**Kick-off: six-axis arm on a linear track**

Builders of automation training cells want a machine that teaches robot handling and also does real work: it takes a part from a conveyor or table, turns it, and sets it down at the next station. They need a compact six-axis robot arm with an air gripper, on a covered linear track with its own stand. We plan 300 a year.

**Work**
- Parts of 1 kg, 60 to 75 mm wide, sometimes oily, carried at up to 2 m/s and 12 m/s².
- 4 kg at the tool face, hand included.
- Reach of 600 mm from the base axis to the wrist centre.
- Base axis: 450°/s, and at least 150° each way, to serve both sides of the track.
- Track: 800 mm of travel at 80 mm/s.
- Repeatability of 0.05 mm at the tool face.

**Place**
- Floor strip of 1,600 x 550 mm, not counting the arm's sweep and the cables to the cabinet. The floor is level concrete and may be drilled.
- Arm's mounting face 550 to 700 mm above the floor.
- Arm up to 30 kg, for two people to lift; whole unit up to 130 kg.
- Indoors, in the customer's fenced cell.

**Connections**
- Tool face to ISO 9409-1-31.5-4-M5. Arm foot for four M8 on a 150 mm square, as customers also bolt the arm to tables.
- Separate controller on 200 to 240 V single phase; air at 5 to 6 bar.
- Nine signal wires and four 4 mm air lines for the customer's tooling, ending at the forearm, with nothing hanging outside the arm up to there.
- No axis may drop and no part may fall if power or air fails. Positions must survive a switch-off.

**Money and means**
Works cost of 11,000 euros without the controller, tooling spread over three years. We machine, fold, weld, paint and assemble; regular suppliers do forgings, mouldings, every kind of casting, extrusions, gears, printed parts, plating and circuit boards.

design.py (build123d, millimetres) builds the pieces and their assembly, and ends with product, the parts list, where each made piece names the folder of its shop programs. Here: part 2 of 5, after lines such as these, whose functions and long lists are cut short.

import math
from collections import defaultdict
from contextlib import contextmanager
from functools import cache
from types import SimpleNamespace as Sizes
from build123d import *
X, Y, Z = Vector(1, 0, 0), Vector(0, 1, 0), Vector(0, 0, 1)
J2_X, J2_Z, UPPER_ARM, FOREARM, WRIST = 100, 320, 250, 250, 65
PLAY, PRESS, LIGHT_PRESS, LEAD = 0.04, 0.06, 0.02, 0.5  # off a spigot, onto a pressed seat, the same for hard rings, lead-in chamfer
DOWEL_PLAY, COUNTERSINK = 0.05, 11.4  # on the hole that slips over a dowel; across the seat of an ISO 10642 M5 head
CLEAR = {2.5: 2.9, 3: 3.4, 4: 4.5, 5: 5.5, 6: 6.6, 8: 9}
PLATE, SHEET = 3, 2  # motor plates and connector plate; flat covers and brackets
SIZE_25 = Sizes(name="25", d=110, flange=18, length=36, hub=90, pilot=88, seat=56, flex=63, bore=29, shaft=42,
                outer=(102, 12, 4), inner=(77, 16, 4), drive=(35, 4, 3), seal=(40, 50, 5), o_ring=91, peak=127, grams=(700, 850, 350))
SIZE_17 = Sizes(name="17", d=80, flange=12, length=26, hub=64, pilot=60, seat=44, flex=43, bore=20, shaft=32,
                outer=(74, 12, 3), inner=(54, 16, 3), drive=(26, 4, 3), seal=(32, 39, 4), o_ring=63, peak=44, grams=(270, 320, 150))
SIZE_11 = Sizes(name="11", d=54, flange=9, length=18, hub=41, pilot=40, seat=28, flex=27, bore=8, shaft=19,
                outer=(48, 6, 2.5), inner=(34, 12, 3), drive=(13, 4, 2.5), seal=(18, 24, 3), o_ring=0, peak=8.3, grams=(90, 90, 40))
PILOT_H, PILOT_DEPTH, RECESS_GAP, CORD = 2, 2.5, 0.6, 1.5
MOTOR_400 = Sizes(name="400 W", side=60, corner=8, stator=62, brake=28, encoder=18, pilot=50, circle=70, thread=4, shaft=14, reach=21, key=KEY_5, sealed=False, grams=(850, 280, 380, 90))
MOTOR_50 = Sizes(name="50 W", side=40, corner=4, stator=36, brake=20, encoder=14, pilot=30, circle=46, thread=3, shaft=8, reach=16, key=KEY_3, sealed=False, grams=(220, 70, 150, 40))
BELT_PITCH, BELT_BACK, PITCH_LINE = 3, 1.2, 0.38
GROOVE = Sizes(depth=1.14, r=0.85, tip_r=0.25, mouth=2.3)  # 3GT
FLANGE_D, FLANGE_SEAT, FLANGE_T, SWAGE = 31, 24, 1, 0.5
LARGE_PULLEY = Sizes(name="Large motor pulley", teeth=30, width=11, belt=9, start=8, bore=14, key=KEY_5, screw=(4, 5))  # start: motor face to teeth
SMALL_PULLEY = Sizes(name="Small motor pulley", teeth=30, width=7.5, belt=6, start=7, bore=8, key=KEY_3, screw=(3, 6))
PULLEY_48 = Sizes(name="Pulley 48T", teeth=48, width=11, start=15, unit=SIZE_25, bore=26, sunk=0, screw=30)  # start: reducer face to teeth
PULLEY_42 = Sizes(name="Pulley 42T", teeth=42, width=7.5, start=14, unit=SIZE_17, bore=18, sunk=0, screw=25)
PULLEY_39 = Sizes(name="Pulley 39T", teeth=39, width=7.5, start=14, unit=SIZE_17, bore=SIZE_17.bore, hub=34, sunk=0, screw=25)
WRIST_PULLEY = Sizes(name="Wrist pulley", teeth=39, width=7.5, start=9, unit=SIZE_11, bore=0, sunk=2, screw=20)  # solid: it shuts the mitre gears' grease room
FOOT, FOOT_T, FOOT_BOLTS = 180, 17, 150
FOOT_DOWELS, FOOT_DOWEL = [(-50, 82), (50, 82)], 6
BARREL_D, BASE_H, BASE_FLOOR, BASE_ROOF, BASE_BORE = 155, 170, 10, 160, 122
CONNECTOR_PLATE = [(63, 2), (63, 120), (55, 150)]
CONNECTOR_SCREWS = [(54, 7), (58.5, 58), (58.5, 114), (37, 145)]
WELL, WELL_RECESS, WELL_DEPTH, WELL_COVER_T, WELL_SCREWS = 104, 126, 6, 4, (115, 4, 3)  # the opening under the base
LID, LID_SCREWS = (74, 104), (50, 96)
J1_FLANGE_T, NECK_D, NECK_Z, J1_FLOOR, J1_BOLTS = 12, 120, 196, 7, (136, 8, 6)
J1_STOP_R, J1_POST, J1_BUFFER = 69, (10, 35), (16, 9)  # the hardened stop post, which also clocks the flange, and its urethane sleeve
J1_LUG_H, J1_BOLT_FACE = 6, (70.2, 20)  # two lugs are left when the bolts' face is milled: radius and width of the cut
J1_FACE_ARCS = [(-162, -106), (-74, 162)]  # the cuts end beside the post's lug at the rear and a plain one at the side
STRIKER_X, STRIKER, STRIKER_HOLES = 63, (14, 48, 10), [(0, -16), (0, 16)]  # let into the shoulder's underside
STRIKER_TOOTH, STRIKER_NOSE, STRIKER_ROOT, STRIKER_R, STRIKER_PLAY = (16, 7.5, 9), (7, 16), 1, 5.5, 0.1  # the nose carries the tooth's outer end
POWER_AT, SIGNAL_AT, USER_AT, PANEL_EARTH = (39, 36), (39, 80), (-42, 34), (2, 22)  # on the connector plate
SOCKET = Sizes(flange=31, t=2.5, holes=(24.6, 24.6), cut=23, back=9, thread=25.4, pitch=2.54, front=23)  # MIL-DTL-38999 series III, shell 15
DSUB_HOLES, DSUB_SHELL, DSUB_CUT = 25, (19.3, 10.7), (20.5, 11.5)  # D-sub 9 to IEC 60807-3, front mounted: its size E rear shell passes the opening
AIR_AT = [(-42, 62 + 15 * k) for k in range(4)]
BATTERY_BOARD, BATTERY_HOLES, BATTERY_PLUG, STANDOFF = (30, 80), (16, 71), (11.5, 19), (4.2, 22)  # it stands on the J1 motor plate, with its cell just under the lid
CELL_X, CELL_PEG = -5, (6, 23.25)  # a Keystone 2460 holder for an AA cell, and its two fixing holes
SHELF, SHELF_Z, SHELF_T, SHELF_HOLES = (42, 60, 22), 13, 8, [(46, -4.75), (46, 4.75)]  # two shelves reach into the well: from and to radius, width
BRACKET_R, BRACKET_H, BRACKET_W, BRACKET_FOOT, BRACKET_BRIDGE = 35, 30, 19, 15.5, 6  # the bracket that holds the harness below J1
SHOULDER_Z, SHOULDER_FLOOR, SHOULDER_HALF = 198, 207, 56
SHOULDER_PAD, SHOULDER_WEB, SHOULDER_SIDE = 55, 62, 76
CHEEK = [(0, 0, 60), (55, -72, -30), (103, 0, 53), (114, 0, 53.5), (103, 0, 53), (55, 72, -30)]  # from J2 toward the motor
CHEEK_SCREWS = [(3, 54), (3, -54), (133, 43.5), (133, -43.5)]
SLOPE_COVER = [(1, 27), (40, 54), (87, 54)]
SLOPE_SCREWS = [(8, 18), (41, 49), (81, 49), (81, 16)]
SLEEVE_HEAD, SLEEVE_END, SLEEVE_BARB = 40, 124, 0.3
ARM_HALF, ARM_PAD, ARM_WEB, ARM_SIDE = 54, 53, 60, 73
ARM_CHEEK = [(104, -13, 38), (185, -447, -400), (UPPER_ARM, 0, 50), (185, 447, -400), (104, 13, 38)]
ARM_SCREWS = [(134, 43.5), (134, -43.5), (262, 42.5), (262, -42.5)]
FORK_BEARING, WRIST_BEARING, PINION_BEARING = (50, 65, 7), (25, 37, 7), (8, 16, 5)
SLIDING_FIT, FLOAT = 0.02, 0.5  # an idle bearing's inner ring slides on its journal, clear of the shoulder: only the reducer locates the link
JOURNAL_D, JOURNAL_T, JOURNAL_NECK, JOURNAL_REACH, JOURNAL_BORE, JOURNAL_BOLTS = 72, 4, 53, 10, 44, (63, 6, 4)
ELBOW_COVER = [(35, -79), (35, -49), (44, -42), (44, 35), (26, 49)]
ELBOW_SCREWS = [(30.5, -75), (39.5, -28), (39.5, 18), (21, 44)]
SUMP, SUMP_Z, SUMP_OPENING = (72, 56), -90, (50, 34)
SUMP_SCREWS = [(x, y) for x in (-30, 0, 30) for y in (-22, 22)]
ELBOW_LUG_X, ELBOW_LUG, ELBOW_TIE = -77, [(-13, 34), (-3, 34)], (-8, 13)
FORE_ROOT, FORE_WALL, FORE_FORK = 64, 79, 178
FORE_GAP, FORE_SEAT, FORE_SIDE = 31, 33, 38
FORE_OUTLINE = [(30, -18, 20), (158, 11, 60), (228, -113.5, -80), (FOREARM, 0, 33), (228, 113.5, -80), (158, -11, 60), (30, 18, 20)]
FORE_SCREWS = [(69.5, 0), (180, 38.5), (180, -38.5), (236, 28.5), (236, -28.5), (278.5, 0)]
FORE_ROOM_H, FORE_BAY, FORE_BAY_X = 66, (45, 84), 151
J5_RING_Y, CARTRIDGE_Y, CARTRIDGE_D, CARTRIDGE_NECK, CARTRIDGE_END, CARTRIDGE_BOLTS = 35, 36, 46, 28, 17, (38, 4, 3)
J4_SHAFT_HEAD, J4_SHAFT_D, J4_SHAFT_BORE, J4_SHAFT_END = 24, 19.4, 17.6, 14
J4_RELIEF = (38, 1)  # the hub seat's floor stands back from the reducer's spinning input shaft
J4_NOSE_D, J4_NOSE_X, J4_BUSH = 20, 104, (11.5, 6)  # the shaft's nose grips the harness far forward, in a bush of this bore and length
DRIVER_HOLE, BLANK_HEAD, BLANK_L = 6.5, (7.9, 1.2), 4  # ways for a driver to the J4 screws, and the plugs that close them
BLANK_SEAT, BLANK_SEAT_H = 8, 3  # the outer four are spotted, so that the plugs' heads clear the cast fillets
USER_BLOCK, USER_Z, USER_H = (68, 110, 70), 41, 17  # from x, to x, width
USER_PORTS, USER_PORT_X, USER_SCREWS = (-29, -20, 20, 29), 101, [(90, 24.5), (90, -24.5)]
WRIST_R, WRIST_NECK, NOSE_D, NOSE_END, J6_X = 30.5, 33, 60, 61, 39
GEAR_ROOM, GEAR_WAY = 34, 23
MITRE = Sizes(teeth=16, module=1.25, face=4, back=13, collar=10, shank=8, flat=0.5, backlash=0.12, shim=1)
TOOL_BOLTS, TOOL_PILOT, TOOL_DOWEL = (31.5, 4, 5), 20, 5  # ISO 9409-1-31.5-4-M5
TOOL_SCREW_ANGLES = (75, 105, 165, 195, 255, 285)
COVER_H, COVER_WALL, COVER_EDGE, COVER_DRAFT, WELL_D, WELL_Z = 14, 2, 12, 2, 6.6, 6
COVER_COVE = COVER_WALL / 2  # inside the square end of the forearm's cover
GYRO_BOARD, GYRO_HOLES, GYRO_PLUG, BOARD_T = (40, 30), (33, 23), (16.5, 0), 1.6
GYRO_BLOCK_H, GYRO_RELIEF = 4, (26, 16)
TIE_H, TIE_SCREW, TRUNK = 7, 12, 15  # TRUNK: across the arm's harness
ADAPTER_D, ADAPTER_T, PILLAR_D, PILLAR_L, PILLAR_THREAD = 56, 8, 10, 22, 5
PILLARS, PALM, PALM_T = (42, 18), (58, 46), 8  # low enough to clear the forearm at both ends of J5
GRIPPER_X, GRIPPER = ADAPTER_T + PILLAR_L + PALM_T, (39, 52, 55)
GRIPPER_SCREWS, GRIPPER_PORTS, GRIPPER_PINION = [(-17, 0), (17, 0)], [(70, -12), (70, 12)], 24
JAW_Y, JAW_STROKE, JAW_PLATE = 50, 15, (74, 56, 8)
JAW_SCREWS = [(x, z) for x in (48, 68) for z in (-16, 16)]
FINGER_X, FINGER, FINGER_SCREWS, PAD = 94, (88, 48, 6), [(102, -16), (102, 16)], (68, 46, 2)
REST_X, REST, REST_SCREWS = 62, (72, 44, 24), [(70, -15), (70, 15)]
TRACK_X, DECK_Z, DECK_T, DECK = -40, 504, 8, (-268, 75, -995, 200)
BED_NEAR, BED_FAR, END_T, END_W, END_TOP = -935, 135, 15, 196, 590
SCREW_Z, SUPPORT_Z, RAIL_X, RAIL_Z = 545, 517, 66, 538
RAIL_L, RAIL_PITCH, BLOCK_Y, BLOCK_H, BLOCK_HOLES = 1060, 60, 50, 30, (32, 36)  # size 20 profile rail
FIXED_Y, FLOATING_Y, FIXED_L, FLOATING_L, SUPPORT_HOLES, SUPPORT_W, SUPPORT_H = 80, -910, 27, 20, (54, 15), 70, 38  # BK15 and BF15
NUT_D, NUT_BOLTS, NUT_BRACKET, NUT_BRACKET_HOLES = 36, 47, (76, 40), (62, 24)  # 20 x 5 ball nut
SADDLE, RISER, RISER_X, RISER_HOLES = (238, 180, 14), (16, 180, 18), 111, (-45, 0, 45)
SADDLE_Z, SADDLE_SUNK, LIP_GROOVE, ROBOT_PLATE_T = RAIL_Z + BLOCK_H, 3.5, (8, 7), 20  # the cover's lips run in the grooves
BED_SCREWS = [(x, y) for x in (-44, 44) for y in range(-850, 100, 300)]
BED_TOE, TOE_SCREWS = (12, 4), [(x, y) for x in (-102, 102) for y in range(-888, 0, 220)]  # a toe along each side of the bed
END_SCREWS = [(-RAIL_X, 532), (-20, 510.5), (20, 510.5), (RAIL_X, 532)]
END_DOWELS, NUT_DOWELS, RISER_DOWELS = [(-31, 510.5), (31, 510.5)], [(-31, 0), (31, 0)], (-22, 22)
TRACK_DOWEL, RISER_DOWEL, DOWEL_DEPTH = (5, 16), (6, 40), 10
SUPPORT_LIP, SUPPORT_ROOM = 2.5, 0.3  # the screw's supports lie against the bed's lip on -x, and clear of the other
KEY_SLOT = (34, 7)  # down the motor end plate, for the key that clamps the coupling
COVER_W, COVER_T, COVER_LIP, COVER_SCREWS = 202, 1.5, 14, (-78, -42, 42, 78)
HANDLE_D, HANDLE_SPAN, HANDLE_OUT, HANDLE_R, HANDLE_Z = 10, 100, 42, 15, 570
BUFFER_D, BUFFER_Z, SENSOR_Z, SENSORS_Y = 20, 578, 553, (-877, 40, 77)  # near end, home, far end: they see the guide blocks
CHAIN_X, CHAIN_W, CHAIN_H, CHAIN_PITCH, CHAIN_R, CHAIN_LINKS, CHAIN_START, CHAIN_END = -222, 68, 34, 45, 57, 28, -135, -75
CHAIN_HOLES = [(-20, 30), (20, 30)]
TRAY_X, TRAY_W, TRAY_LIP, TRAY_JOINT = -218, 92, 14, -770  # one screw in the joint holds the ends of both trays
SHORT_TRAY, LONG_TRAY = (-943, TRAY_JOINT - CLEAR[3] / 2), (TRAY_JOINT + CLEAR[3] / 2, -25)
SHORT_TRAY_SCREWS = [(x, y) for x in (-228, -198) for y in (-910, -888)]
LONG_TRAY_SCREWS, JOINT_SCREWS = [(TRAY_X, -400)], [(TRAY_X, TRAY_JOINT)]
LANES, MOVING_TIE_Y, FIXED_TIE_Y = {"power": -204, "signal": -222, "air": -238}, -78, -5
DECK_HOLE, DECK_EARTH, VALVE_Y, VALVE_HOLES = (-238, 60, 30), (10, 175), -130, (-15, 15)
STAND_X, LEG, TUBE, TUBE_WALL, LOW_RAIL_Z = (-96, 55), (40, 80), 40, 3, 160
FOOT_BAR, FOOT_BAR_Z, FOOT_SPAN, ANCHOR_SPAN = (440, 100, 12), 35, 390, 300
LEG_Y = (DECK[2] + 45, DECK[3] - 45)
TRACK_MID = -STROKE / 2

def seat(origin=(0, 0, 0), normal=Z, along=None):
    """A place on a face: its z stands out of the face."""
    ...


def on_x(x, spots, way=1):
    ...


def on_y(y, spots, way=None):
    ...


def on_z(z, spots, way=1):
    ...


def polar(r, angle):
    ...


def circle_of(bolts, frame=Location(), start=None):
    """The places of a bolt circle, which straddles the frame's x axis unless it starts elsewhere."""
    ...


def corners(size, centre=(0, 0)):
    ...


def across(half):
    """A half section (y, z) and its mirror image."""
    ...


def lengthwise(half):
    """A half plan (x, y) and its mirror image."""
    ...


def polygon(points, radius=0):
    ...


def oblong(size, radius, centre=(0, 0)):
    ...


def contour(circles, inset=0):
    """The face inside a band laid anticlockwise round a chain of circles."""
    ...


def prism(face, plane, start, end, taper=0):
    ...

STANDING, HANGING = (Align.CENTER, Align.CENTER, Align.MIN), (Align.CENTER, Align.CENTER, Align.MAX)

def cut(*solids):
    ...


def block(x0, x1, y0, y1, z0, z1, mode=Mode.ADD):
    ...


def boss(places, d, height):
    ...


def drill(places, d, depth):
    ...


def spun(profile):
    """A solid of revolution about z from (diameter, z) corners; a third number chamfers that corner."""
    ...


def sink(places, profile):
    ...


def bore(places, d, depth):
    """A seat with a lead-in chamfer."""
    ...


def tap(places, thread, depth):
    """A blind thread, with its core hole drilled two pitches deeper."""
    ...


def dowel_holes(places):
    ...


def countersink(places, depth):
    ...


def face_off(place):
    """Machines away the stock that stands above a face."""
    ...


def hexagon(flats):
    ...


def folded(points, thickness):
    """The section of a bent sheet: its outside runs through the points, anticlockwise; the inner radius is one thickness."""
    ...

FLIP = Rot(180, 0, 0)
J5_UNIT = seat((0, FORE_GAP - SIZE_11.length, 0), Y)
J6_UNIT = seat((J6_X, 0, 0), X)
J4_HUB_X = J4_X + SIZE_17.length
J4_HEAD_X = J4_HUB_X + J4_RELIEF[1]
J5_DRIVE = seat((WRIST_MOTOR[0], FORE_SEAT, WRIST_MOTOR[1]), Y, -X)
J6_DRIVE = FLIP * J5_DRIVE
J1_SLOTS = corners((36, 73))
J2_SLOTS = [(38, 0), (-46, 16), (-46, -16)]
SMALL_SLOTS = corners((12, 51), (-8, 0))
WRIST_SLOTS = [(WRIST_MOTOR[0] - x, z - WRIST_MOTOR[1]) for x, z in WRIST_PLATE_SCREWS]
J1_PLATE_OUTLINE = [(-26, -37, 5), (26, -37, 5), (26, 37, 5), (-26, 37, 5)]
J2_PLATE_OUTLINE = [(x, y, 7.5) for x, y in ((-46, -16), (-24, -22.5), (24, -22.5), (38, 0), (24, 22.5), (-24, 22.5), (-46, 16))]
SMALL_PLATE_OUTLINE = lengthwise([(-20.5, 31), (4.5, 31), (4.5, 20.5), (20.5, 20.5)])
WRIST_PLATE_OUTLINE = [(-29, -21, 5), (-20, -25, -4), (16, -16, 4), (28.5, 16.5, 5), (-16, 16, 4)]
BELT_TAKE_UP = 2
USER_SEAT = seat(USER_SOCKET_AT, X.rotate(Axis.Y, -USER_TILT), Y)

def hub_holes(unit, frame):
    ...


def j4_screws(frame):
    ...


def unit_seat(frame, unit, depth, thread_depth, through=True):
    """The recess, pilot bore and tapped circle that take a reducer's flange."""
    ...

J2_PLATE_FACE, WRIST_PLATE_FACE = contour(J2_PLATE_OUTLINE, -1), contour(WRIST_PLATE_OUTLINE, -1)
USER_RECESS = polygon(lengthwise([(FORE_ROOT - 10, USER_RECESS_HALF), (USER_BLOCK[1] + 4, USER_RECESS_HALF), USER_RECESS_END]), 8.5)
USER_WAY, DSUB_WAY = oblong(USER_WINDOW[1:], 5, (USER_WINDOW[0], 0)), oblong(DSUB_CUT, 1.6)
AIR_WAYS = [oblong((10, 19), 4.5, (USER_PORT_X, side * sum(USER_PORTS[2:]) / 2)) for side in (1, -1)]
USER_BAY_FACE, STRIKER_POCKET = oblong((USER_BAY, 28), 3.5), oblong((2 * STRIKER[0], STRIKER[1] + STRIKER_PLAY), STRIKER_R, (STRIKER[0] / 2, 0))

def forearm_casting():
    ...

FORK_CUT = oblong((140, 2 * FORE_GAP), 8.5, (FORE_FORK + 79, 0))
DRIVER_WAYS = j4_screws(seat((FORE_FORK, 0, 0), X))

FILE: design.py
BLANK_SEATS = [way for way in DRIVER_WAYS if abs(way.position.Y) > abs(way.position.Z)]


def make_forearm():
    hub, j5 = seat((J4_HUB_X, 0, 0), -X), [(FOREARM, 0)]
    with BuildPart() as forearm:
        add(forearm_casting())
        face_off(seat((FORE_ROOT, 0, 0), -X))
        cut(prism(FORK_CUT, Plane.XY, -60, 60))
        for side, drive in ((1, J5_DRIVE), (-1, J6_DRIVE)):
            face_off(seat((0, side * FORE_SIDE, 0), Y * side))
            cut(prism(WRIST_PLATE_FACE, Plane(drive), 0, 10))
            tap([drive * Pos(*p) for p in WRIST_SLOTS], 3, 6)
            drill(on_y(side * FORE_SIDE, FORE_SCREWS[:1]), 3, 7)
            tap(on_y(side * FORE_SIDE, FORE_SCREWS[1:]), 3, 5)
        bore(on_x(FORE_ROOT, [(0, 0)], -1), SIZE_17.hub, J4_HUB_X - FORE_ROOT)
        drill([hub], *J4_RELIEF)
        bore(on_x(J4_HEAD_X, [(0, 0)], -1), J4_SHAFT_HEAD, FORE_WALL - J4_HEAD_X)
        drill(j4_screws(hub), CLEAR[3], FORE_WALL - J4_HUB_X)
        sink(BLANK_SEATS, [(0, BLANK_SEAT_H), (BLANK_SEAT, BLANK_SEAT_H), (BLANK_SEAT, 0), (0, -0.3 * BLANK_SEAT)])
        drill(DRIVER_WAYS, DRIVER_HOLE, 5)  # a driver reaches the J4 screws through these
        drill(on_y(FORE_SIDE, j5), SIZE_11.hub + 1, FORE_SIDE - J5_RING_Y)
        bore(on_y(J5_RING_Y, j5), SIZE_11.seat, J5_RING_Y - FORE_GAP)
        drill(circle_of(SIZE_11.inner, on_y(J5_RING_Y, j5)[0])[::2], CLEAR[3], J5_RING_Y - FORE_GAP)
        drill(on_y(-FORE_SIDE, j5), CARTRIDGE_D + 1, FORE_SIDE - CARTRIDGE_Y)
        bore(on_y(-CARTRIDGE_Y, j5), CARTRIDGE_NECK, CARTRIDGE_Y - FORE_GAP)
        drill(circle_of(CARTRIDGE_BOLTS, on_y(-CARTRIDGE_Y, j5)[0]), 3, CARTRIDGE_Y - FORE_GAP)
        cut(prism(USER_RECESS, Plane.XY, USER_Z, 60))
        cut(*(prism(way, Plane.XY, FORE_ROOM_H / 2, USER_Z) for way in (USER_WAY, *AIR_WAYS)))
        drill(on_z(USER_Z, USER_SCREWS), 3, USER_Z - FORE_ROOM_H / 2)
    return forearm.part


def make_wrist_housing():
    with BuildPart() as wrist:
        with BuildSketch(Plane.XZ):
            Circle(WRIST_R)
            Rectangle(WRIST_NECK, 2 * WRIST_R, align=(Align.MIN, Align.CENTER))
        extrude(amount=WRIST_R, both=True)
        boss(on_x(WRIST_NECK, [(0, 0)]), NOSE_D, NOSE_END - WRIST_NECK)
        for frame in (J5_UNIT, J6_UNIT):
            unit_seat(frame, SIZE_11, 25, 6, through=False)
        bore(on_y(-WRIST_R, [(0, 0)]), WRIST_BEARING[1] - LIGHT_PRESS, WRIST_BEARING[2] + 0.5)
        drill(on_y(-WRIST_R, [(0, 0)]), GEAR_ROOM, 2 * WRIST_R)
        drill([J6_UNIT], GEAR_WAY, J6_X - 10)
    return wrist.part


# ================================================================ Moulded side covers: the rim lies on z = 0
def dome(outline, inset, faceted):
    """A cover's outside, or with an inset the room in it."""
    with BuildPart() as solid:
        if faceted:  # the forearm's cover has wide bevels, and ends square at the elbow
            skirt = 7 - inset * 0.6
            extrude(contour(outline, inset), skirt, taper=COVER_DRAFT)
            add(prism(contour(outline, inset + skirt * math.tan(math.radians(COVER_DRAFT))), Plane.XY, skirt, COVER_H - inset, 60))
            fillet([e for e in solid.edges() if e.bounding_box().size.Z < 0.01 and e.center().Z > 1], 6 - inset)
            split(bisect_by=Plane((FORE_ROOT + inset, 0, 0), z_dir=X.rotate(Axis.Y, COVER_DRAFT)))
            if inset:
                fillet(solid.faces().sort_by(Axis.X)[0].edges().sort_by(Axis.Z)[1:], COVER_COVE)
        else:
            extrude(contour(outline, inset), COVER_H - inset, taper=COVER_DRAFT)
            fillet(solid.edges().group_by(Axis.Z)[-1], COVER_EDGE - inset)
    return solid.part


def cover_forms(outline, screws, faceted=False):
    """The outside with its screw wells, and the room with its bosses and screw holes."""
    spots = on_z(0, screws)
    with BuildPart() as outside:
        add(dome(outline, 0, faceted))
        sink(spots, [(0, WELL_Z), (WELL_D, WELL_Z), (WELL_D + 0.6, COVER_H + 1), (0, COVER_H + 1)])
    with BuildPart() as room:
        add(dome(outline, COVER_WALL, faceted))
        sink(spots, [(0, 0), (WELL_D + 3, 0), (WELL_D + 4, COVER_H), (0, COVER_H)])
        boss(spots, CLEAR[3], WELL_Z)
    return outside.part, room.part


def side_cover(*form):
    outside, room = cover_forms(*form)
    with BuildPart() as cover:
        add(outside)
        cut(room)
    return cover.part


SHOULDER_COVER, ARM_COVER, FORE_COVER = (CHEEK, CHEEK_SCREWS), (ARM_CHEEK, ARM_SCREWS), (FORE_OUTLINE, FORE_SCREWS, True)


def make_shoulder_cover():
    return side_cover(*SHOULDER_COVER)


def make_upper_arm_cover():
    return side_cover(*ARM_COVER)


def make_forearm_cover():
    return side_cover(*FORE_COVER)


# ================================================================ Turned and cut parts of the joints
def make_j1_flange():
    floor, top = SHOULDER_Z - SIZE_25.length, BASE_H + J1_FLANGE_T
    under, seal, spigot, room = floor - J1_FLOOR, SIZE_25.seal[1], BASE_BORE - 2 * PLAY, SIZE_25.d + 2
    with BuildPart() as flange:
        add(spun([(seal, under + 1.5), (SIZE_25.seal[0] + 3, under + 1.5), (SIZE_25.seal[0] + 3, under), (102, under, 1), (102, BASE_H - 5), (spigot, BASE_H - 5, LEAD), (spigot, BASE_H), (BARREL_D, BASE_H, LEAD),
                  (BARREL_D, top + J1_LUG_H, LEAD), (NECK_D, top + J1_LUG_H), (NECK_D, NECK_Z, LEAD), (room, NECK_Z, LEAD), (room, floor + 10),
                  (SIZE_25.hub, floor + 10, LEAD), (SIZE_25.hub, floor), (seal, floor, LEAD)]))
        with BuildSketch(Plane.XY.offset(top)):
            for start, finish in J1_FACE_ARCS:
                with BuildLine():
                    way = CenterArc((0, 0), J1_BOLT_FACE[0], start, finish - start)
                SlotArc(way, J1_BOLT_FACE[1])
        extrude(amount=J1_LUG_H, mode=Mode.SUBTRACT)
        drill(circle_of(J1_BOLTS, Pos(0, 0, top)), CLEAR[6], J1_FLANGE_T)
        drill(circle_of(SIZE_25.inner, Pos(0, 0, floor)), CLEAR[4], J1_FLOOR)
        drill(on_z(top + J1_LUG_H, [(-J1_STOP_R, 0)]), J1_POST[0], J1_FLANGE_T + J1_LUG_H)
    return flange.part


def make_j1_striker():
    """Its hardened tooth meets the stop post's sleeve just past each end of J1 and bears the 30 kN of an overrun at full speed; the ends of its pocket take the blow."""
    (width, length, thickness), (deep, wide, high) = STRIKER, STRIKER_TOOTH
    tip = width / 2 + STRIKER_NOSE[0]
    with BuildPart() as striker:
        with BuildSketch() as plan:
            add(polygon(lengthwise([(-width / 2, length / 2), (width / 2, length / 2), (tip, STRIKER_NOSE[1] / 2)])))
            fillet(plan.vertices().group_by(Axis.X)[0], STRIKER_R)
        extrude(amount=-thickness)
        block(tip - deep, tip, -wide / 2, wide / 2, 0, high)
        fillet([edge for edge in striker.edges().filter_by_position(Axis.Z, 0, 0) if abs(edge.center().Y) < wide and 1 - width / 2 < edge.center().X < tip - 1], STRIKER_ROOT)
        countersink(on_z(0, STRIKER_HOLES), thickness)
    return striker.part


RING_T, SEAL_Z = 2, 1.5  # SEAL_Z: from the reducer's end face to the seal


def seal_ring(unit, web):
    """Centres the reducer's hub in the cheek and carries the lip seal against a shoulder; z = 0 lies on the cheek."""
    spigot, end, shoulder, mouth = unit.seat - PLAY, -web - PILOT_H, SEAL_Z + unit.seal[2] - web, unit.seal[0] + 3
    with BuildPart() as ring:
        add(spun([(unit.seal[1], end, LEAD), (spigot, end, LEAD), (spigot, 0), (unit.hub, 0), (unit.hub, RING_T), (mouth, RING_T), (mouth, shoulder), (unit.seal[1], shoulder)]))
        drill(hub_screws(unit, Pos(0, 0, RING_T)), CLEAR[unit.inner[2]], RING_T)
    return ring.part


def hub_screws(unit, frame):
    return hub_holes(unit, frame)[:: 2 if unit is SIZE_11 else 1]


def make_j2_seal_ring():
    return seal_ring(SIZE_25, SHOULDER_WEB - SHOULDER_PAD)


def make_j3_seal_ring():
    return seal_ring(SIZE_17, ARM_WEB - ARM_PAD)


def make_j5_seal_ring():
    return seal_ring(SIZE_11, J5_RING_Y - FORE_GAP)


def make_hollow_journal():
    end, neck, journal = -JOURNAL_REACH - FORK_BEARING[2], JOURNAL_NECK - PLAY, FORK_BEARING[0] - SLIDING_FIT
    with BuildPart() as part:
        add(spun([(JOURNAL_BORE, end, 1.5), (journal, end, LEAD), (journal, FLOAT - JOURNAL_REACH), (neck, FLOAT - JOURNAL_REACH, 0.3), (neck, 0), (JOURNAL_D, 0),
                  (JOURNAL_D, JOURNAL_T, LEAD), (JOURNAL_BORE, JOURNAL_T, 3)]))
        drill(circle_of(JOURNAL_BOLTS, Pos(0, 0, JOURNAL_T)), CLEAR[4], JOURNAL_T)
    return part.part


def make_pinion_cartridge():
    """The wrist's idle journal, which also holds the two bearings of the J6 pinion."""
    top, end, shoulder = FORE_SIDE - CARTRIDGE_Y, CARTRIDGE_END - CARTRIDGE_Y, WRIST_R - 0.5 + FLOAT - CARTRIDGE_Y
    seat_d, width, neck, journal = PINION_BEARING[1] - LIGHT_PRESS / 2, PINION_BEARING[2], CARTRIDGE_NECK - PLAY, WRIST_BEARING[0] - SLIDING_FIT
    with BuildPart() as part:
        add(spun([(seat_d, end, 0.3), (journal, end, LEAD), (journal, shoulder), (neck, shoulder, 0.3), (neck, 0), (CARTRIDGE_D, 0), (CARTRIDGE_D, top),
                  (seat_d, top, 0.3), (seat_d, top - width), (14, top - width), (14, end + width), (seat_d, end + width)]))
        drill(circle_of(CARTRIDGE_BOLTS, Pos(0, 0, top)), CLEAR[3], top)
    return part.part


def make_j1_sleeve():
    """Keeps the harness off the spinning input shaft. z = 0 is the underside of its head, which is pressed in until the barb has passed the shoulder's floor."""
    end, head, barb = SLEEVE_END - SHOULDER_Z - 3, SLEEVE_HEAD + 1.5 * PRESS, SLEEVE_HEAD + 2 * SLEEVE_BARB
    with BuildPart() as sleeve:
        add(spun([(22, end, 1), (25, end), (25, 0), (head, 0), (head, 6), (barb, 6), (barb, 6.3), (SLEEVE_HEAD - LEAD, 7.5), (22, 7.5, 6)]))
    return sleeve.part


def make_j4_shaft():
    """The hollow stepped shaft that turns with the forearm and leads the harness through J4; z = 0 is the back of its head."""
    end, head, top = J4_SHAFT_END - J4_HEAD_X, J4_SHAFT_HEAD + PRESS, FORE_WALL - J4_HEAD_X
    nose = J4_NOSE_X - J4_HEAD_X
    with BuildPart() as shaft:
        add(spun([(J4_SHAFT_BORE, end), (J4_SHAFT_D, end, 0.3), (J4_SHAFT_D, 0), (head, 0), (head, top, LEAD), (J4_NOSE_D, top), (J4_NOSE_D, nose, 0.3), (J4_SHAFT_BORE, nose, LEAD)]))
    return shaft.part


def make_j4_cable_guide():
    """A slippery bell mouth, pressed over the J4 shaft's end at z = 0."""
    grip, throat, outside = J4_SHAFT_D - 1.5 * PRESS, J4_SHAFT_BORE, J4_SHAFT_D + 5
    with BuildPart() as guide:
        add(spun([(grip, 5, LEAD), (grip, 0), (throat, 0), (throat, -1.5), (throat + 1.2, -3.5), (throat + 4, -5), (outside, -5, LEAD), (outside, 5)]))
    return guide.part


TOOL_BACK = J6_X + SIZE_11.length - WRIST
TOOL_SCREWS = [polar(SIZE_11.inner[0] / 2, angle) for angle in TOOL_SCREW_ANGLES]


def make_tool_flange():
    """Its face, z = 0, is ISO 9409-1-31.5-4-M5."""
    spigot, rim = SIZE_11.seat - PLAY, NOSE_END + 0.5 - WRIST
    with BuildPart() as flange:
        add(spun([(0, TOOL_BACK + 1), (21, TOOL_BACK + 1), (21, TOOL_BACK - PILOT_H), (spigot, TOOL_BACK - PILOT_H, LEAD), (spigot, TOOL_BACK), (SIZE_11.d, TOOL_BACK, LEAD),
                  (SIZE_11.d, rim), (NOSE_D, rim), (NOSE_D, 0, 1), (TOOL_PILOT, 0, LEAD), (TOOL_PILOT, -4), (0, -4)]))
        drill(circle_of(TOOL_BOLTS), TOOL_BOLTS[2], -TOOL_BACK + PILOT_H)
        drill(on_z(0, [(TOOL_BOLTS[0] / 2, 0)]), TOOL_DOWEL, -TOOL_BACK + PILOT_H)
        drill(on_z(0, TOOL_SCREWS), CLEAR[3], -TOOL_BACK)
        drill(on_z(0, TOOL_SCREWS), 6, 4)
    return flange.part


def pulley_d(pulley):
    return pulley.teeth * BELT_PITCH / math.pi - 2 * PITCH_LINE


def half_tooth(teeth, module, r):
    """Half the angle of an involute tooth of 20 degrees at radius r, in degrees."""
    pressure = math.radians(20)
    here = math.acos(min(1, teeth * module / 2 * math.cos(pressure) / r))
    return math.degrees(math.pi / 2 / teeth + math.tan(pressure) - pressure - math.tan(here) + here)


def toothed(pulley):
    """The section of 3GT pulley stock: round grooves between rounded lands."""
    rim = pulley_d(pulley) / 2
    tip, half = rim - GROOVE.tip_r, math.degrees(GROOVE.mouth / 2 / (rim - GROOVE.tip_r))
    groove = [(tip, -half, GROOVE.tip_r), (rim - GROOVE.depth + GROOVE.r, 0, -GROOVE.r), (tip, half, GROOVE.tip_r)]
    return contour([(*polar(at, 360 * k / pulley.teeth + angle), r) for k in range(pulley.teeth) for at, angle, r in groove])


def motor_pulley(pulley, swaged=True):
    """Its teeth begin at z = 0. A key drives it and a set screw keeps it on; both ends are swaged out over the flanges."""
    hub, length, key = FLANGE_SEAT - PLAY, pulley.width + 2 * FLANGE_T, pulley.key
    flare = [(hub, FLANGE_T - SWAGE), (hub + 2 * SWAGE, FLANGE_T), (hub - 1, FLANGE_T), (hub - 1.6, FLANGE_T - SWAGE), (hub - 2.2, FLANGE_T)]
    with BuildPart() as part:
        extrude(toothed(pulley), pulley.width)
        with Locations(FLIP, Pos(0, 0, pulley.width)):
            add(spun([(0, 0), (hub, 0), *(flare if swaged else [(hub, FLANGE_T, 0.3)]), (0, FLANGE_T)]))
        bore([Pos(0, 0, -FLANGE_T) * FLIP], pulley.bore, length)
        block(0, pulley.bore / 2 + key.way, -key.side / 2, key.side / 2, -FLANGE_T, length, Mode.SUBTRACT)
        drill(on_y(FLANGE_D / 2, [(0, pulley.width / 2)]), pulley.screw[0], FLANGE_D / 2)
    return part.part


def sleeve_length(unit):
    return unit.seal[2] + 3


def joint_pulley(pulley):
    """Bolted to the end of a reducer's input shaft at z = 0; its hub carries the seal's wear sleeve."""
    unit, top = pulley.unit, pulley.start + pulley.width
    if pulley is PULLEY_39:  # piloted over the shaft, which leaves all of the reducer's bore to the harness
        hub = [(0, 0), (unit.shaft + PLAY, 0), (unit.shaft + PLAY, -1.5, 0.3), (pulley.hub, -1.5), (pulley.hub, pulley.start)]
    else:
        track, shoulder = unit.seal[0], LEAD + sleeve_length(unit)
        hub = [(0, -PILOT_H), (unit.bore - PLAY, -PILOT_H, 0.3), (unit.bore - PLAY, 0), (track, 0, LEAD), (track, shoulder), (track + 1, shoulder), (track + 1, pulley.start)]
    with BuildPart() as part:
        add(prism(toothed(pulley), Plane.XY, pulley.start, top))
        add(spun([*hub, (0, pulley.start)]))
        if pulley.bore:
            drill([Pos(0, 0, top)], pulley.bore, top + PILOT_H)
        drill(circle_of(unit.drive, Pos(0, 0, top)), unit.drive[2] + 0.2, top)
        if pulley.sunk:
            drill([Pos(0, 0, top)], 20, pulley.sunk)
    return part.part


def make_large_motor_pulley():
    return motor_pulley(LARGE_PULLEY)


def make_small_motor_pulley():
    return motor_pulley(SMALL_PULLEY)


def make_pulley_48t():
    return joint_pulley(PULLEY_48)


def make_pulley_42t():
    return joint_pulley(PULLEY_42)


def make_pulley_39t():
    return joint_pulley(PULLEY_39)


def make_wrist_pulley():
    return joint_pulley(WRIST_PULLEY)


def make_pulley_flange():
    return turned((FLANGE_SEAT, 0), (FLANGE_D, 0), (FLANGE_D, FLANGE_T), (FLANGE_SEAT, FLANGE_T, SWAGE))


MITRE_CONE = MITRE.teeth * MITRE.module / math.sqrt(2)


def mitre_gap():
    """Half a tooth gap at the heel: (half width, height over the pitch cone), with its backlash."""
    virtual, m = MITRE.teeth * math.sqrt(2), MITRE.module
    half = lambda h: (MITRE_CONE + h) * math.radians(180 / virtual - half_tooth(virtual, m, MITRE_CONE + h)) + MITRE.backlash / 4
    return [(half(-0.7 * m), -1.2 * m), *((half(h * m), h * m) for h in (-0.7, -0.35, 0, 0.3, 0.6, 0.9, 1.2))]

def mitre_gear(shank, shoulder, end, flat):
    """A straight mitre gear cut on its shaft; the cone's apex is the origin. A shim pack behind its shoulder sets the mesh."""
    cone, m, toe = Rot(0, 45, 0), MITRE.module, 1 - MITRE.face / MITRE_CONE
    point = lambda h, share, w=0: (cone * Pos(h * share, w * share, MITRE_CONE * share)).position
    rim = [(2 * p.X, p.Z) for p in (point(-2 * m, toe), point(m, toe), point(m, 1), point(-2 * m, 1))]
    section = [(-w, h) for w, h in mitre_gap()[::-1]] + mitre_gap()
    gap = Solid.make_loft([Wire.make_polygon([point(h, share, w) for w, h in section]) for share in (toe - 0.02, 1.05)], ruled=True)
    with BuildPart() as gear:
        add(spun([(0, rim[0][1]), *rim, (rim[3][0], MITRE.back), (MITRE.collar, MITRE.back), (MITRE.collar, shoulder), (shank, shoulder), (shank, end, LEAD), (0, end)]))
        with PolarLocations(0, MITRE.teeth):
            add(gap, mode=Mode.SUBTRACT)
        block(MITRE.shank / 2 - MITRE.flat, 5, -5, 5, end - flat, end, Mode.SUBTRACT)
    return gear.part


PINION_END, PINION_FLAT = FORE_SEAT + SMALL_PULLEY.start + SMALL_PULLEY.width + FLANGE_T, 9
GEAR_END, GEAR_FLAT = J6_X + 11, 8
PINION_SHANK = (MITRE.shank + LIGHT_PRESS / 4, CARTRIDGE_END - MITRE.shim, PINION_END, PINION_FLAT)
GEAR_SHANK = (MITRE.shank + LIGHT_PRESS / 2, J6_X - PILOT_H - MITRE.shim, GEAR_END, GEAR_FLAT)  # the fit only centres it; the flat drives


def make_mitre_pinion():
    return mitre_gear(*PINION_SHANK)


def make_mitre_gear():
    return mitre_gear(*GEAR_SHANK)


# ================================================================ Sheet parts of the arm
def flat_plate(outline, thickness, *holes):
    """holes: (spots, diameter)"""
    with BuildPart() as plate:
        extrude(outline, thickness, dir=Z)
        for spots, d in holes:
            drill(on_z(thickness, spots), d, thickness)
    return plate.part


def motor_screws(motor):
    return [polar(motor.circle / 2, 45 + 90 * k) for k in range(4)]


def motor_plate(outline, motor, slots, thread):
    with BuildPart() as plate:
        add(flat_plate(outline, PLATE, ([(0, 0)], motor.pilot + 0.2), (motor_screws(motor), CLEAR[motor.thread])))
        with BuildSketch():
            with Locations(slots):
                SlotCenterToCenter(BELT_TAKE_UP, CLEAR[thread])
        extrude(amount=PLATE, mode=Mode.SUBTRACT)
    return plate.part


def make_j1_motor_plate():
    with BuildPart() as plate:
        add(motor_plate(contour(J1_PLATE_OUTLINE), MOTOR_400, J1_SLOTS, 4))
        drill(on_z(PLATE, corners(BATTERY_HOLES)), STANDOFF[0], PLATE)
    return plate.part


def make_j2_motor_plate():
    return motor_plate(contour(J2_PLATE_OUTLINE), MOTOR_400, J2_SLOTS, 4)


def make_small_motor_plate():
    return motor_plate(polygon(SMALL_PLATE_OUTLINE, 3), MOTOR_50, SMALL_SLOTS, 4)


def make_wrist_motor_plate():
    return motor_plate(contour(WRIST_PLATE_OUTLINE), MOTOR_50, WRIST_SLOTS, 3)


SOCKET_SCREWS = corners(SOCKET.holes, POWER_AT) + corners(SOCKET.holes, SIGNAL_AT)


def make_connector_plate():
    user_screws = [(USER_AT[0], USER_AT[1] + way * DSUB_HOLES / 2) for way in (1, -1)]
    with BuildPart() as plate:
        add(flat_plate(polygon(across(CONNECTOR_PLATE), 5), PLATE, (across(CONNECTOR_SCREWS), CLEAR[3]), ([POWER_AT, SIGNAL_AT], SOCKET.cut),
                       ([*SOCKET_SCREWS, *user_screws, PANEL_EARTH], 3), (AIR_AT, 10.2)))
        cut(prism(oblong(DSUB_CUT[::-1], 1, USER_AT), Plane.XY, 0, PLATE))
    return plate.part


def make_base_bottom_cover():
    rim = [polar(WELL_SCREWS[0] / 2, 45 + 90 * k) for k in range(4)]
    return flat_plate(Face(Wire.make_circle(WELL_RECESS / 2 - 0.5)), WELL_COVER_T, (rim, CLEAR[3]))


def make_base_lid():
    return flat_plate(oblong(LID, 5), SHEET, (corners(LID_SCREWS), CLEAR[3]))


def make_shoulder_rear_cover():
    return flat_plate(polygon(lengthwise(SLOPE_COVER), 4), SHEET, (lengthwise(SLOPE_SCREWS), CLEAR[3]))


def make_elbow_rear_cover():
    return flat_plate(polygon(across(ELBOW_COVER), 5), SHEET, (across(ELBOW_SCREWS), CLEAR[3]))


def make_elbow_bottom_cover():
    return flat_plate(oblong((SUMP[0] - 2, SUMP[1] - 2), 4), SHEET, (SUMP_SCREWS, CLEAR[3]))


def make_base_cable_bracket():
    """Its upright lies along x and ends in a bridge for the cable tie; its foot stands along z."""
    with BuildPart() as bracket:
        add(prism(folded([(0, BRACKET_FOOT), (0, 0), (BRACKET_H, 0)], SHEET), Plane.XZ, -BRACKET_W / 2, BRACKET_W / 2))
        cut(prism(oblong((5, 11), 1.5, (BRACKET_H - BRACKET_BRIDGE - 2.5, 0)), Plane.XY, 0, SHEET))
        drill(on_x(0, [(y, r - BRACKET_R) for r, y in SHELF_HOLES], -1), CLEAR[4], SHEET)
    return bracket.part


def make_elbow_cable_bracket():
    """It hangs from the lug and ends in a bridge for the cable tie."""
    y, z = ELBOW_TIE
    bottom, top = z - BRACKET_BRIDGE / 2, ELBOW_LUG[0][1] + 4.5
    with BuildPart() as bracket:
        add(flat_plate(oblong((BRACKET_W, top - bottom), 1.5, (y, (top + bottom) / 2)), SHEET, (ELBOW_LUG, CLEAR[3])))
        cut(prism(oblong((11, 5), 1.5, (y, z + BRACKET_BRIDGE / 2 + 2.5)), Plane.XY, 0, SHEET))
    return bracket.part


USER_PORT_Z, USER_SLOPE = USER_Z + 11.5, (16, 11)


def make_user_block():
    """Turns the four air lines forward, and holds the user socket."""
    (x0, x1, width), top = USER_BLOCK, USER_Z + USER_H
    with BuildPart() as part:
        add(prism(oblong((x1 - x0, width), 1.5, ((x0 + x1) / 2, 0)), Plane.XY, USER_Z, top))
        cut(prism(polygon([(x0, top - USER_SLOPE[1]), (x0 + USER_SLOPE[0], top), (x0, top)]), Plane.XZ, -width, width))
        cut(prism(USER_WAY, Plane.XY, USER_Z, top - 2))
        cut(prism(USER_BAY_FACE, Plane(USER_SEAT), 0, 7), prism(DSUB_WAY, Plane(USER_SEAT), -11, 0))
        outlets, inlets = on_x(x1, [(y, USER_PORT_Z) for y in USER_PORTS]), on_z(USER_Z, [(USER_PORT_X, y) for y in USER_PORTS], -1)
        tap(outlets, 5, 4)
        tap(inlets, 5, 5)
        drill(inlets, 2.8, USER_H - 3)
        drill(outlets, 2, x1 - USER_PORT_X)
        tap([USER_SEAT * Pos(way * DSUB_HOLES / 2, 0) for way in (1, -1)], 3, 6)
        drill(on_z(top, USER_SCREWS), CLEAR[3], USER_H)
        drill(on_z(top, USER_SCREWS), 6, 4)
    return part.part


# ================================================================ Gripper parts, in the tool face's frame unless round
def make_gripper_adapter():
    with BuildPart() as adapter:
        add(spun([(0, -3), (TOOL_PILOT - PLAY, -3, LEAD), (TOOL_PILOT - PLAY, 0), (ADAPTER_D, 0, LEAD), (ADAPTER_D, ADAPTER_T, LEAD), (0, ADAPTER_T)]))
        top = Pos(0, 0, ADAPTER_T)
        drill(circle_of(TOOL_BOLTS, top), CLEAR[5], ADAPTER_T)
        drill(on_z(ADAPTER_T, corners(PILLARS)), PILLAR_THREAD, ADAPTER_T)
        drill([top * Pos(TOOL_BOLTS[0] / 2, 0)], TOOL_DOWEL + DOWEL_PLAY, ADAPTER_T)
    return adapter.part


def make_pillar():
    with BuildPart() as pillar:
        add(spun([(0, -7.5), (PILLAR_THREAD, -7.5, LEAD), (PILLAR_THREAD, -2), (3.8, -2), (3.8, 0), (PILLAR_D, 0), (PILLAR_D, PILLAR_L, LEAD), (0, PILLAR_L)]))
        tap([Pos(0, 0, PILLAR_L)], PILLAR_THREAD, 9)
        drill(on_x(PILLAR_D / 2, [(0, 5)]), 3.2, PILLAR_D)  # for a tommy bar
    return pillar.part


def make_palm_plate():
    with BuildPart() as palm:
        add(flat_plate(oblong(PALM, 4), PALM_T, (GRIPPER_SCREWS, 5), (corners(PILLARS), CLEAR[PILLAR_THREAD])))
        drill(on_z(PALM_T, corners(PILLARS)), 9.5, 5.2)
    return palm.part


def make_jaw_plate():
    return flat_plate(oblong(JAW_PLATE[:2], 2, (GRIPPER_X + JAW_PLATE[0] / 2, 0)), JAW_PLATE[2], (JAW_SCREWS, CLEAR[5]), (FINGER_SCREWS, 5))


def make_finger():
    with BuildPart() as finger:
        extrude(oblong(FINGER[:2], 2, (FINGER_X + FINGER[0] / 2, 0)), FINGER[2])
        countersink(on_z(FINGER[2], FINGER_SCREWS), FINGER[2])
    return finger.part


def make_finger_pad():
    return flat_plate(oblong(PAD[:2], 2, (FINGER_X + FINGER[0] - PAD[0] / 2, 0)), PAD[2])


def make_work_rest():
    with BuildPart() as rest:
        add(flat_plate(oblong(REST[:2], 2, (REST_X + REST[0] / 2, 0)), REST[2], (REST_SCREWS, CLEAR[4])))
        drill(on_z(REST[2], REST_SCREWS), 8, 5)
    return rest.part


# ================================================================ Track: x from its middle, y and z as in the product
RAIL_HOLES = [TRACK_MID + RAIL_PITCH * (k + 0.5) for k in range(-9, 9)]
FIXED_HOLES, FLOATING_HOLES = corners(SUPPORT_HOLES), [(way * SUPPORT_HOLES[0] / 2, 0) for way in (1, -1)]
SUPPORT_SCREWS = [(x, middle + y) for middle, holes in ((FIXED_Y, FIXED_HOLES), (FLOATING_Y, FLOATING_HOLES)) for x, y in holes]
BED_FLOOR, BED_HALF, BED_WALL, BED_TOP = DECK_Z + 10, 96, 6, 563
BLOCKS = corners((2 * RAIL_X, 2 * BLOCK_Y))
BLOCK_SCREWS = [spot for centre in BLOCKS for spot in corners(BLOCK_HOLES, centre)]
RISER_SCREWS = [(way * RISER_X, y) for way in (1, -1) for y in RISER_HOLES]
RISER_PINS = [(way * RISER_X, y) for way in (1, -1) for y in RISER_DOWELS]
NUT_SCREWS = [(x, SCREW_Z + z) for x, z in (polar(NUT_BOLTS / 2, angle) for angle in (-45, 0, 45, 135, 180, 225))]  # DIN 69051


def bed_section(stock=0):
    """The profile's outline and its two hollows. The rails and the screw's supports each lie against a lip."""
    lip = SUPPORT_W / 2
    toe = [(BED_HALF + BED_TOE[0], DECK_Z), (BED_HALF + BED_TOE[0], DECK_Z + BED_TOE[1]), (BED_HALF, DECK_Z + BED_TOE[1])]
    half = [*toe, (BED_HALF, BED_TOP), (BED_HALF - BED_WALL, BED_TOP), (BED_HALF - BED_WALL, BED_FLOOR), (RAIL_X + 14, BED_FLOOR),
            (RAIL_X + 14, RAIL_Z + stock), (RAIL_X - 10 + stock, RAIL_Z + stock), (RAIL_X - 10 + stock, RAIL_Z + 3), (RAIL_X - 14, RAIL_Z + 3),
            (RAIL_X - 14, BED_FLOOR), (lip + 3, BED_FLOOR), (lip + 3, SUPPORT_Z + SUPPORT_LIP), (lip - stock, SUPPORT_Z + SUPPORT_LIP), (lip - stock, SUPPORT_Z + stock)]
    return across(half), [[(way * RAIL_X + x, z) for x, z in across([(7, DECK_Z + 8), (7, RAIL_Z - 13)])] for way in (1, -1)]


def make_bed():
    outline, hollows = bed_section()
    with BuildPart() as bed:
        add(prism(polygon(outline), Plane.XZ, -BED_FAR, -BED_NEAR))
        cut(*(prism(polygon(hollow), Plane.XZ, -BED_FAR, -BED_NEAR) for hollow in hollows))
        block(0, SUPPORT_W / 2 + SUPPORT_ROOM, BED_NEAR, BED_FAR, SUPPORT_Z, SUPPORT_Z + SUPPORT_LIP, Mode.SUBTRACT)
        tap(on_z(RAIL_Z, [(way * RAIL_X, y) for way in (1, -1) for y in RAIL_HOLES]), 5, 8.5)
        drill(on_z(SUPPORT_Z, SUPPORT_SCREWS), 6, SUPPORT_Z - DECK_Z)
        drill(on_z(BED_FLOOR, BED_SCREWS), CLEAR[6], BED_FLOOR - DECK_Z)
        drill(on_z(DECK_Z + BED_TOE[1], TOE_SCREWS), CLEAR[4], BED_TOE[1])
        tap(on_y(BED_NEAR, END_SCREWS) + on_y(BED_FAR, END_SCREWS), 5, 12)
        dowel_holes(on_y(BED_FAR, END_DOWELS))
        drill(on_x(BED_HALF, [(y, SENSOR_Z) for y in SENSORS_Y]), 8, BED_WALL)
    return bed.part


BUFFERS = [(way * 65, BUFFER_Z) for way in (1, -1)]
HANDLE_FEET = [(way * HANDLE_SPAN / 2, HANDLE_Z) for way in (1, -1)]


def end_plate():
    """Its inner face is y = 0, its outer face toward -y."""
    with BuildPart() as plate:
        block(-END_W / 2, END_W / 2, -END_T, 0, DECK_Z, END_TOP)
        drill(on_y(-END_T, END_SCREWS), CLEAR[5], END_T)
        drill(on_y(-END_T, END_SCREWS), 9.5, 5.5)
        tap(on_y(0, BUFFERS, 1), 6, 10)
        tap(on_z(END_TOP, [(x, -END_T / 2) for x in COVER_SCREWS]), 5, 11)
    return plate.part


def make_near_end_plate():
    with BuildPart() as plate:
        add(end_plate())
        drill(on_y(-END_T, HANDLE_FEET), CLEAR[5], END_T)
    return plate.part


def make_motor_end_plate():
    with BuildPart() as plate:
        add(end_plate())
        bore(on_y(-END_T, [(0, SCREW_Z)]), MOTOR_400.pilot, END_T)
        seats = on_y(0, [(x, SCREW_Z + z) for x, z in motor_screws(MOTOR_400)], 1)
        drill(seats, CLEAR[4], END_T)
        drill(seats, 8, 5.5)
        drill(on_y(-END_T, END_DOWELS), TRACK_DOWEL[0] + DOWEL_PLAY, END_T)
        block(-KEY_SLOT[0] / 2, KEY_SLOT[0] / 2, -KEY_SLOT[1], 0, SCREW_Z, END_TOP, Mode.SUBTRACT)
    return plate.part


LIP_GROOVES_X = [way * (RISER_X - (RISER[0] + LIP_GROOVE[0]) / 2) for way in (1, -1)]


def make_saddle():
    with BuildPart() as saddle:
        add(flat_plate(oblong(SADDLE[:2], 3), SADDLE[2], (BLOCK_SCREWS + corners(NUT_BRACKET_HOLES), CLEAR[5]), (RISER_SCREWS, 6),
                       (RISER_PINS, RISER_DOWEL[0]), (NUT_DOWELS, TRACK_DOWEL[0] + DOWEL_PLAY)))
        drill(on_z(SADDLE[2], BLOCK_SCREWS + corners(NUT_BRACKET_HOLES)), 9.5, SADDLE_SUNK)
        with Locations(on_z(SADDLE[2], [(x, 0) for x in LIP_GROOVES_X])):
            Box(LIP_GROOVE[0], SADDLE[1], LIP_GROOVE[1], align=HANGING, mode=Mode.SUBTRACT)
    return saddle.part


def make_riser():
    return flat_plate(oblong(RISER[:2], 3), RISER[2], ([(0, y) for y in RISER_HOLES], CLEAR[6]), ([(0, y) for y in RISER_DOWELS], RISER_DOWEL[0] + DOWEL_PLAY))


def make_nut_bracket():
    width, length = NUT_BRACKET
    with BuildPart() as bracket:
        block(-width / 2, width / 2, -length / 2, length / 2, SCREW_Z - 24, SADDLE_Z)
        bore(on_y(length / 2, [(0, SCREW_Z)]), NUT_D, length)
        tap(on_y(length / 2, NUT_SCREWS), 6, 12)
        tap(on_z(SADDLE_Z, corners(NUT_BRACKET_HOLES)), 5, 11)
        dowel_holes(on_z(SADDLE_Z, NUT_DOWELS))
    return bracket.part


MOVING_ANCHOR = [(CHAIN_X + x, CHAIN_START + y) for x, y in CHAIN_HOLES]
FIXED_ANCHOR = [(CHAIN_X + x, CHAIN_END + y) for x, y in CHAIN_HOLES]


def make_robot_plate():
    """Carries the arm over the cover; its wing takes the chain's moving end. x and y are the arm's."""
    outline = polygon([(-258, -122), (-180, -122), (-180, -90), (90, -90), (90, 90), (-180, 90), (-180, -55), (-258, -55)], 9)
    risers = [(TRACK_X + x, y) for x, y in RISER_SCREWS]
    with BuildPart() as plate:
        add(flat_plate(outline, ROBOT_PLATE_T, (risers, CLEAR[6]), (corners((FOOT_BOLTS, FOOT_BOLTS)), 8), (FOOT_DOWELS, FOOT_DOWEL)))
        drill(on_z(ROBOT_PLATE_T, risers), 11, 6.5)
        drill(on_z(ROBOT_PLATE_T, [(TRACK_X + x, y) for x, y in RISER_PINS]), RISER_DOWEL[0] + DOWEL_PLAY, ROBOT_PLATE_T)
        tap(on_z(ROBOT_PLATE_T, MOVING_ANCHOR), 5, 11)
        tap(on_z(ROBOT_PLATE_T, [(x, MOVING_TIE_Y - TIE_SCREW) for x in LANES.values()]), 3, 6)
    return plate.part


def make_track_cover():
    half, top = COVER_W / 2, END_TOP + COVER_T
    with BuildPart() as cover:
        add(prism(folded([(half, top - COVER_LIP), (half, top), (-half, top), (-half, top - COVER_LIP)], COVER_T), Plane.XZ, -BED_FAR - END_T, END_T - BED_NEAR))
        drill(on_z(top, TRACK_COVER_SCREWS), CLEAR[5], COVER_T)
    return cover.part


TRACK_COVER_SCREWS = [(x, y) for x in COVER_SCREWS for y in (BED_NEAR - END_T / 2, BED_FAR + END_T / 2)]


def make_handle():
    half = HANDLE_SPAN / 2
    with BuildPart() as handle:
        with BuildLine() as way:
            FilletPolyline((-half, 0), (-half, -HANDLE_OUT), (half, -HANDLE_OUT), (half, 0), radius=HANDLE_R)
        with BuildSketch(Plane((-half, 0, 0), z_dir=Y)):
            Circle(HANDLE_D / 2)
        sweep(path=way.line)
        tap(on_y(0, [(-half, 0), (half, 0)], 1), 5, 11.5)
    return handle.part


def tray(ends, holes):
    left, right = TRAY_X - TRAY_W / 2, TRAY_X + TRAY_W / 2
    with BuildPart() as part:
        add(prism(folded([(left, TRAY_LIP), (left, 0), (right, 0), (right, TRAY_LIP)], SHEET), Plane.XZ, -ends[1], -ends[0]))
        for spots, d in holes:
            drill(on_z(SHEET, spots), d, SHEET)
    return part.part


def make_short_tray():
    return tray(SHORT_TRAY, [(SHORT_TRAY_SCREWS, CLEAR[3])])


def make_long_tray():
    return tray(LONG_TRAY, [(LONG_TRAY_SCREWS, CLEAR[3]), (FIXED_ANCHOR, CLEAR[5])])


def make_deck():
    x0, x1, y0, y1 = DECK
    ties = [(x, FIXED_TIE_Y + TIE_SCREW) for x in LANES.values()]
    return flat_plate(polygon([(x0, y0), (x1, y0), (x1, y1), (x0, y1)], 4), DECK_T, ([(TRACK_X + x, y) for x, y in BED_SCREWS], 6),
                      (SHORT_TRAY_SCREWS + LONG_TRAY_SCREWS + JOINT_SCREWS + ties, 3), (FIXED_ANCHOR, 5),
                      ([DECK_EARTH, *((TRACK_X + x, y) for x, y in TOE_SCREWS)], 4), ([DECK_HOLE[:2]], DECK_HOLE[2]))


LEG_L = DECK_Z - DECK_T - FOOT_BAR_Z - FOOT_BAR[2]
LONG_RAIL_L, CROSS_RAIL_L = LEG_Y[1] - LEG_Y[0] - LEG[1], STAND_X[1] - STAND_X[0] - LEG[0]
RAIL_START = LEG_Y[0] + LEG[1] / 2


def tube(size, length):
    with BuildPart() as part:
        with BuildSketch():
            RectangleRounded(*size, 2 * TUBE_WALL)
            RectangleRounded(size[0] - 2 * TUBE_WALL, size[1] - 2 * TUBE_WALL, TUBE_WALL, mode=Mode.SUBTRACT)
        extrude(amount=length)
    return part.part


def make_leg():
    return tube(LEG, LEG_L)


def make_low_rail():
    return tube((TUBE, TUBE), LONG_RAIL_L)


def make_top_rail():
    with BuildPart() as rail:
        add(make_low_rail())
        drill(on_x(TUBE / 2, [(0, VALVE_Y + y - RAIL_START) for y in VALVE_HOLES]), 3, TUBE_WALL)
    return rail.part


def make_cross_rail():
    return tube((TUBE, TUBE), CROSS_RAIL_L)


FEET, ANCHORS = ([(way * span / 2, 0) for way in (1, -1)] for span in (FOOT_SPAN, ANCHOR_SPAN))


def make_foot_bar():
    """It is levelled on two feet and then clamped between nuts on two floor anchors: the arm's 400 N m at the floor would tip a loose stand."""
    return flat_plate(oblong(FOOT_BAR[:2], 15), FOOT_BAR[2], (FEET, 12), (ANCHORS, 14))


# ================================================================ Boards
def make_battery_board():
    return flat_plate(oblong(BATTERY_BOARD, 0), BOARD_T, (corners(BATTERY_HOLES), 3.2), ([(CELL_X + way * CELL_PEG[0], way * CELL_PEG[1]) for way in (1, -1)], 2.65))


def make_gyro_board():
    return flat_plate(oblong(GYRO_BOARD, 0), BOARD_T, (corners(GYRO_HOLES), 2.7))


def make_gyro_block():
    """A stiff seat under the gyro board, whose corner screws earth the cables' screens to the link."""
    with BuildPart() as part:
        add(flat_plate(oblong(GYRO_BOARD, 3), GYRO_BLOCK_H, (corners(GYRO_HOLES), CLEAR[2.5])))
        with Locations((0, 0, GYRO_BLOCK_H)):
            Box(GYRO_RELIEF[0], GYRO_BOARD[1], GYRO_BLOCK_H, mode=Mode.SUBTRACT)
            Box(GYRO_BOARD[0], GYRO_RELIEF[1], GYRO_BLOCK_H, mode=Mode.SUBTRACT)
    return part.part


# ================================================================ Bought parts
CAP_HEADS = {2.5: (4.5, 2), 3: (5.5, 2.5), 4: (7, 3), 5: (8.5, 4), 6: (10, 5), 8: (13, 6)}  # head, key
BUTTON_HEADS = {3: (5.7, 2), 4: (7.6, 2.5), 5: (9.5, 3)}
STANDARDS = {"Screw": "ISO4762", "Black screw": "ISO4762", "Button screw": "ISO7380", "Hex bolt": "ISO4017", "Set screw": "ISO4026", "Countersunk screw": "ISO10642"}


def screw(kind, thread, length):
    shank = [(0, -length), (thread, -length, 0.12 * thread), (thread, 0)]
    with BuildPart() as part:
        if kind == "Hex bolt":
            add(spun([*shank, (0, 0)]))
            extrude(hexagon(10), 4)
        else:
            if kind == "Set screw":
                top, key, head = 0, thread / 2, []
            elif kind == "Countersunk screw":
                top, key, head, shank = 0, 0.6 * thread, [(thread, -0.62 * thread), (2.24 * thread, 0)], shank[:2]
            elif kind == "Button screw":
                (d, key), top = BUTTON_HEADS[thread], 0.55 * thread
                head = [(d, 0), (d, 0.15 * top), (0.85 * d, 0.6 * top), (0.5 * d, top)]
            else:
                (d, key), top = CAP_HEADS[thread], thread
                head = [(d, 0), (d, top, 0.1 * thread)]
            add(spun([*shank, *head, (0, top)]))
            cut(prism(hexagon(key), Plane.XY, top - 0.4 * thread, top))
    return part.part


def washer(inner, outer, thickness, edge=()):
    with BuildPart() as part:
        add(spun([(inner, 0), (outer, 0, *edge), (outer, thickness, *edge), (inner, thickness)]))
    return part.part


def turned(*profile):
    with BuildPart() as part:
        add(spun(profile))
    return part.part


def make_blanking_plug():
    head, height = BLANK_HEAD
    return turned((0, -BLANK_L), (DRIVER_HOLE, -BLANK_L, LEAD), (DRIVER_HOLE, 0), (head, 0), (head, height, LEAD), (0, height))  # the shank's ribs are drawn as squeezed


def bearing_rings(size):
    inner, outer, width = size
    land, rim, race = (inner + share * (outer - inner) for share in (0.32, 0.37, 0.7))
    low, high, groove, balls = 0.3 * width, 0.7 * width, [], []
    if size is FORK_BEARING:
        groove, balls = [(rim, high), (race, high), (race, low), (rim, low)], [(land, low + PLAY), (race - 0.2, low + PLAY), (race - 0.2, high - PLAY), (land, high - PLAY)]
    return turned((rim, 0), (outer, 0, 0.3), (outer, width, 0.3), (rim, width), *groove), turned((inner, 0, 0.3), (land, 0), *balls, (land, width), (inner, width, 0.3))


def flexspline(unit):
    """The flexible hat with the outer ring of the crossed roller bearing."""
    pilot, gap, cup = unit.pilot - PLAY, unit.shaft + 0.1, unit.length - 5
    with BuildPart() as part:
        add(spun([(gap, 0), (pilot - 6, 0), (pilot - 6, -PILOT_H), (pilot, -PILOT_H, 0.3), (pilot, 0), (unit.d, 0, 0.3), (unit.d, unit.flange), (unit.hub + 0.04, unit.flange),
                  (unit.hub + 0.04, 3), (unit.flex, 3), (unit.flex, cup), (unit.flex - 1.2, cup), (unit.flex - 1.2, 3), (gap, 3)]))
        drill(circle_of(unit.outer, Pos(0, 0, unit.flange)), CLEAR[unit.outer[2]], unit.flange)
        if unit.o_ring:
            cut(washer(unit.o_ring - 0.6, unit.o_ring + 3.6, 0.8 * CORD))
    return part.part
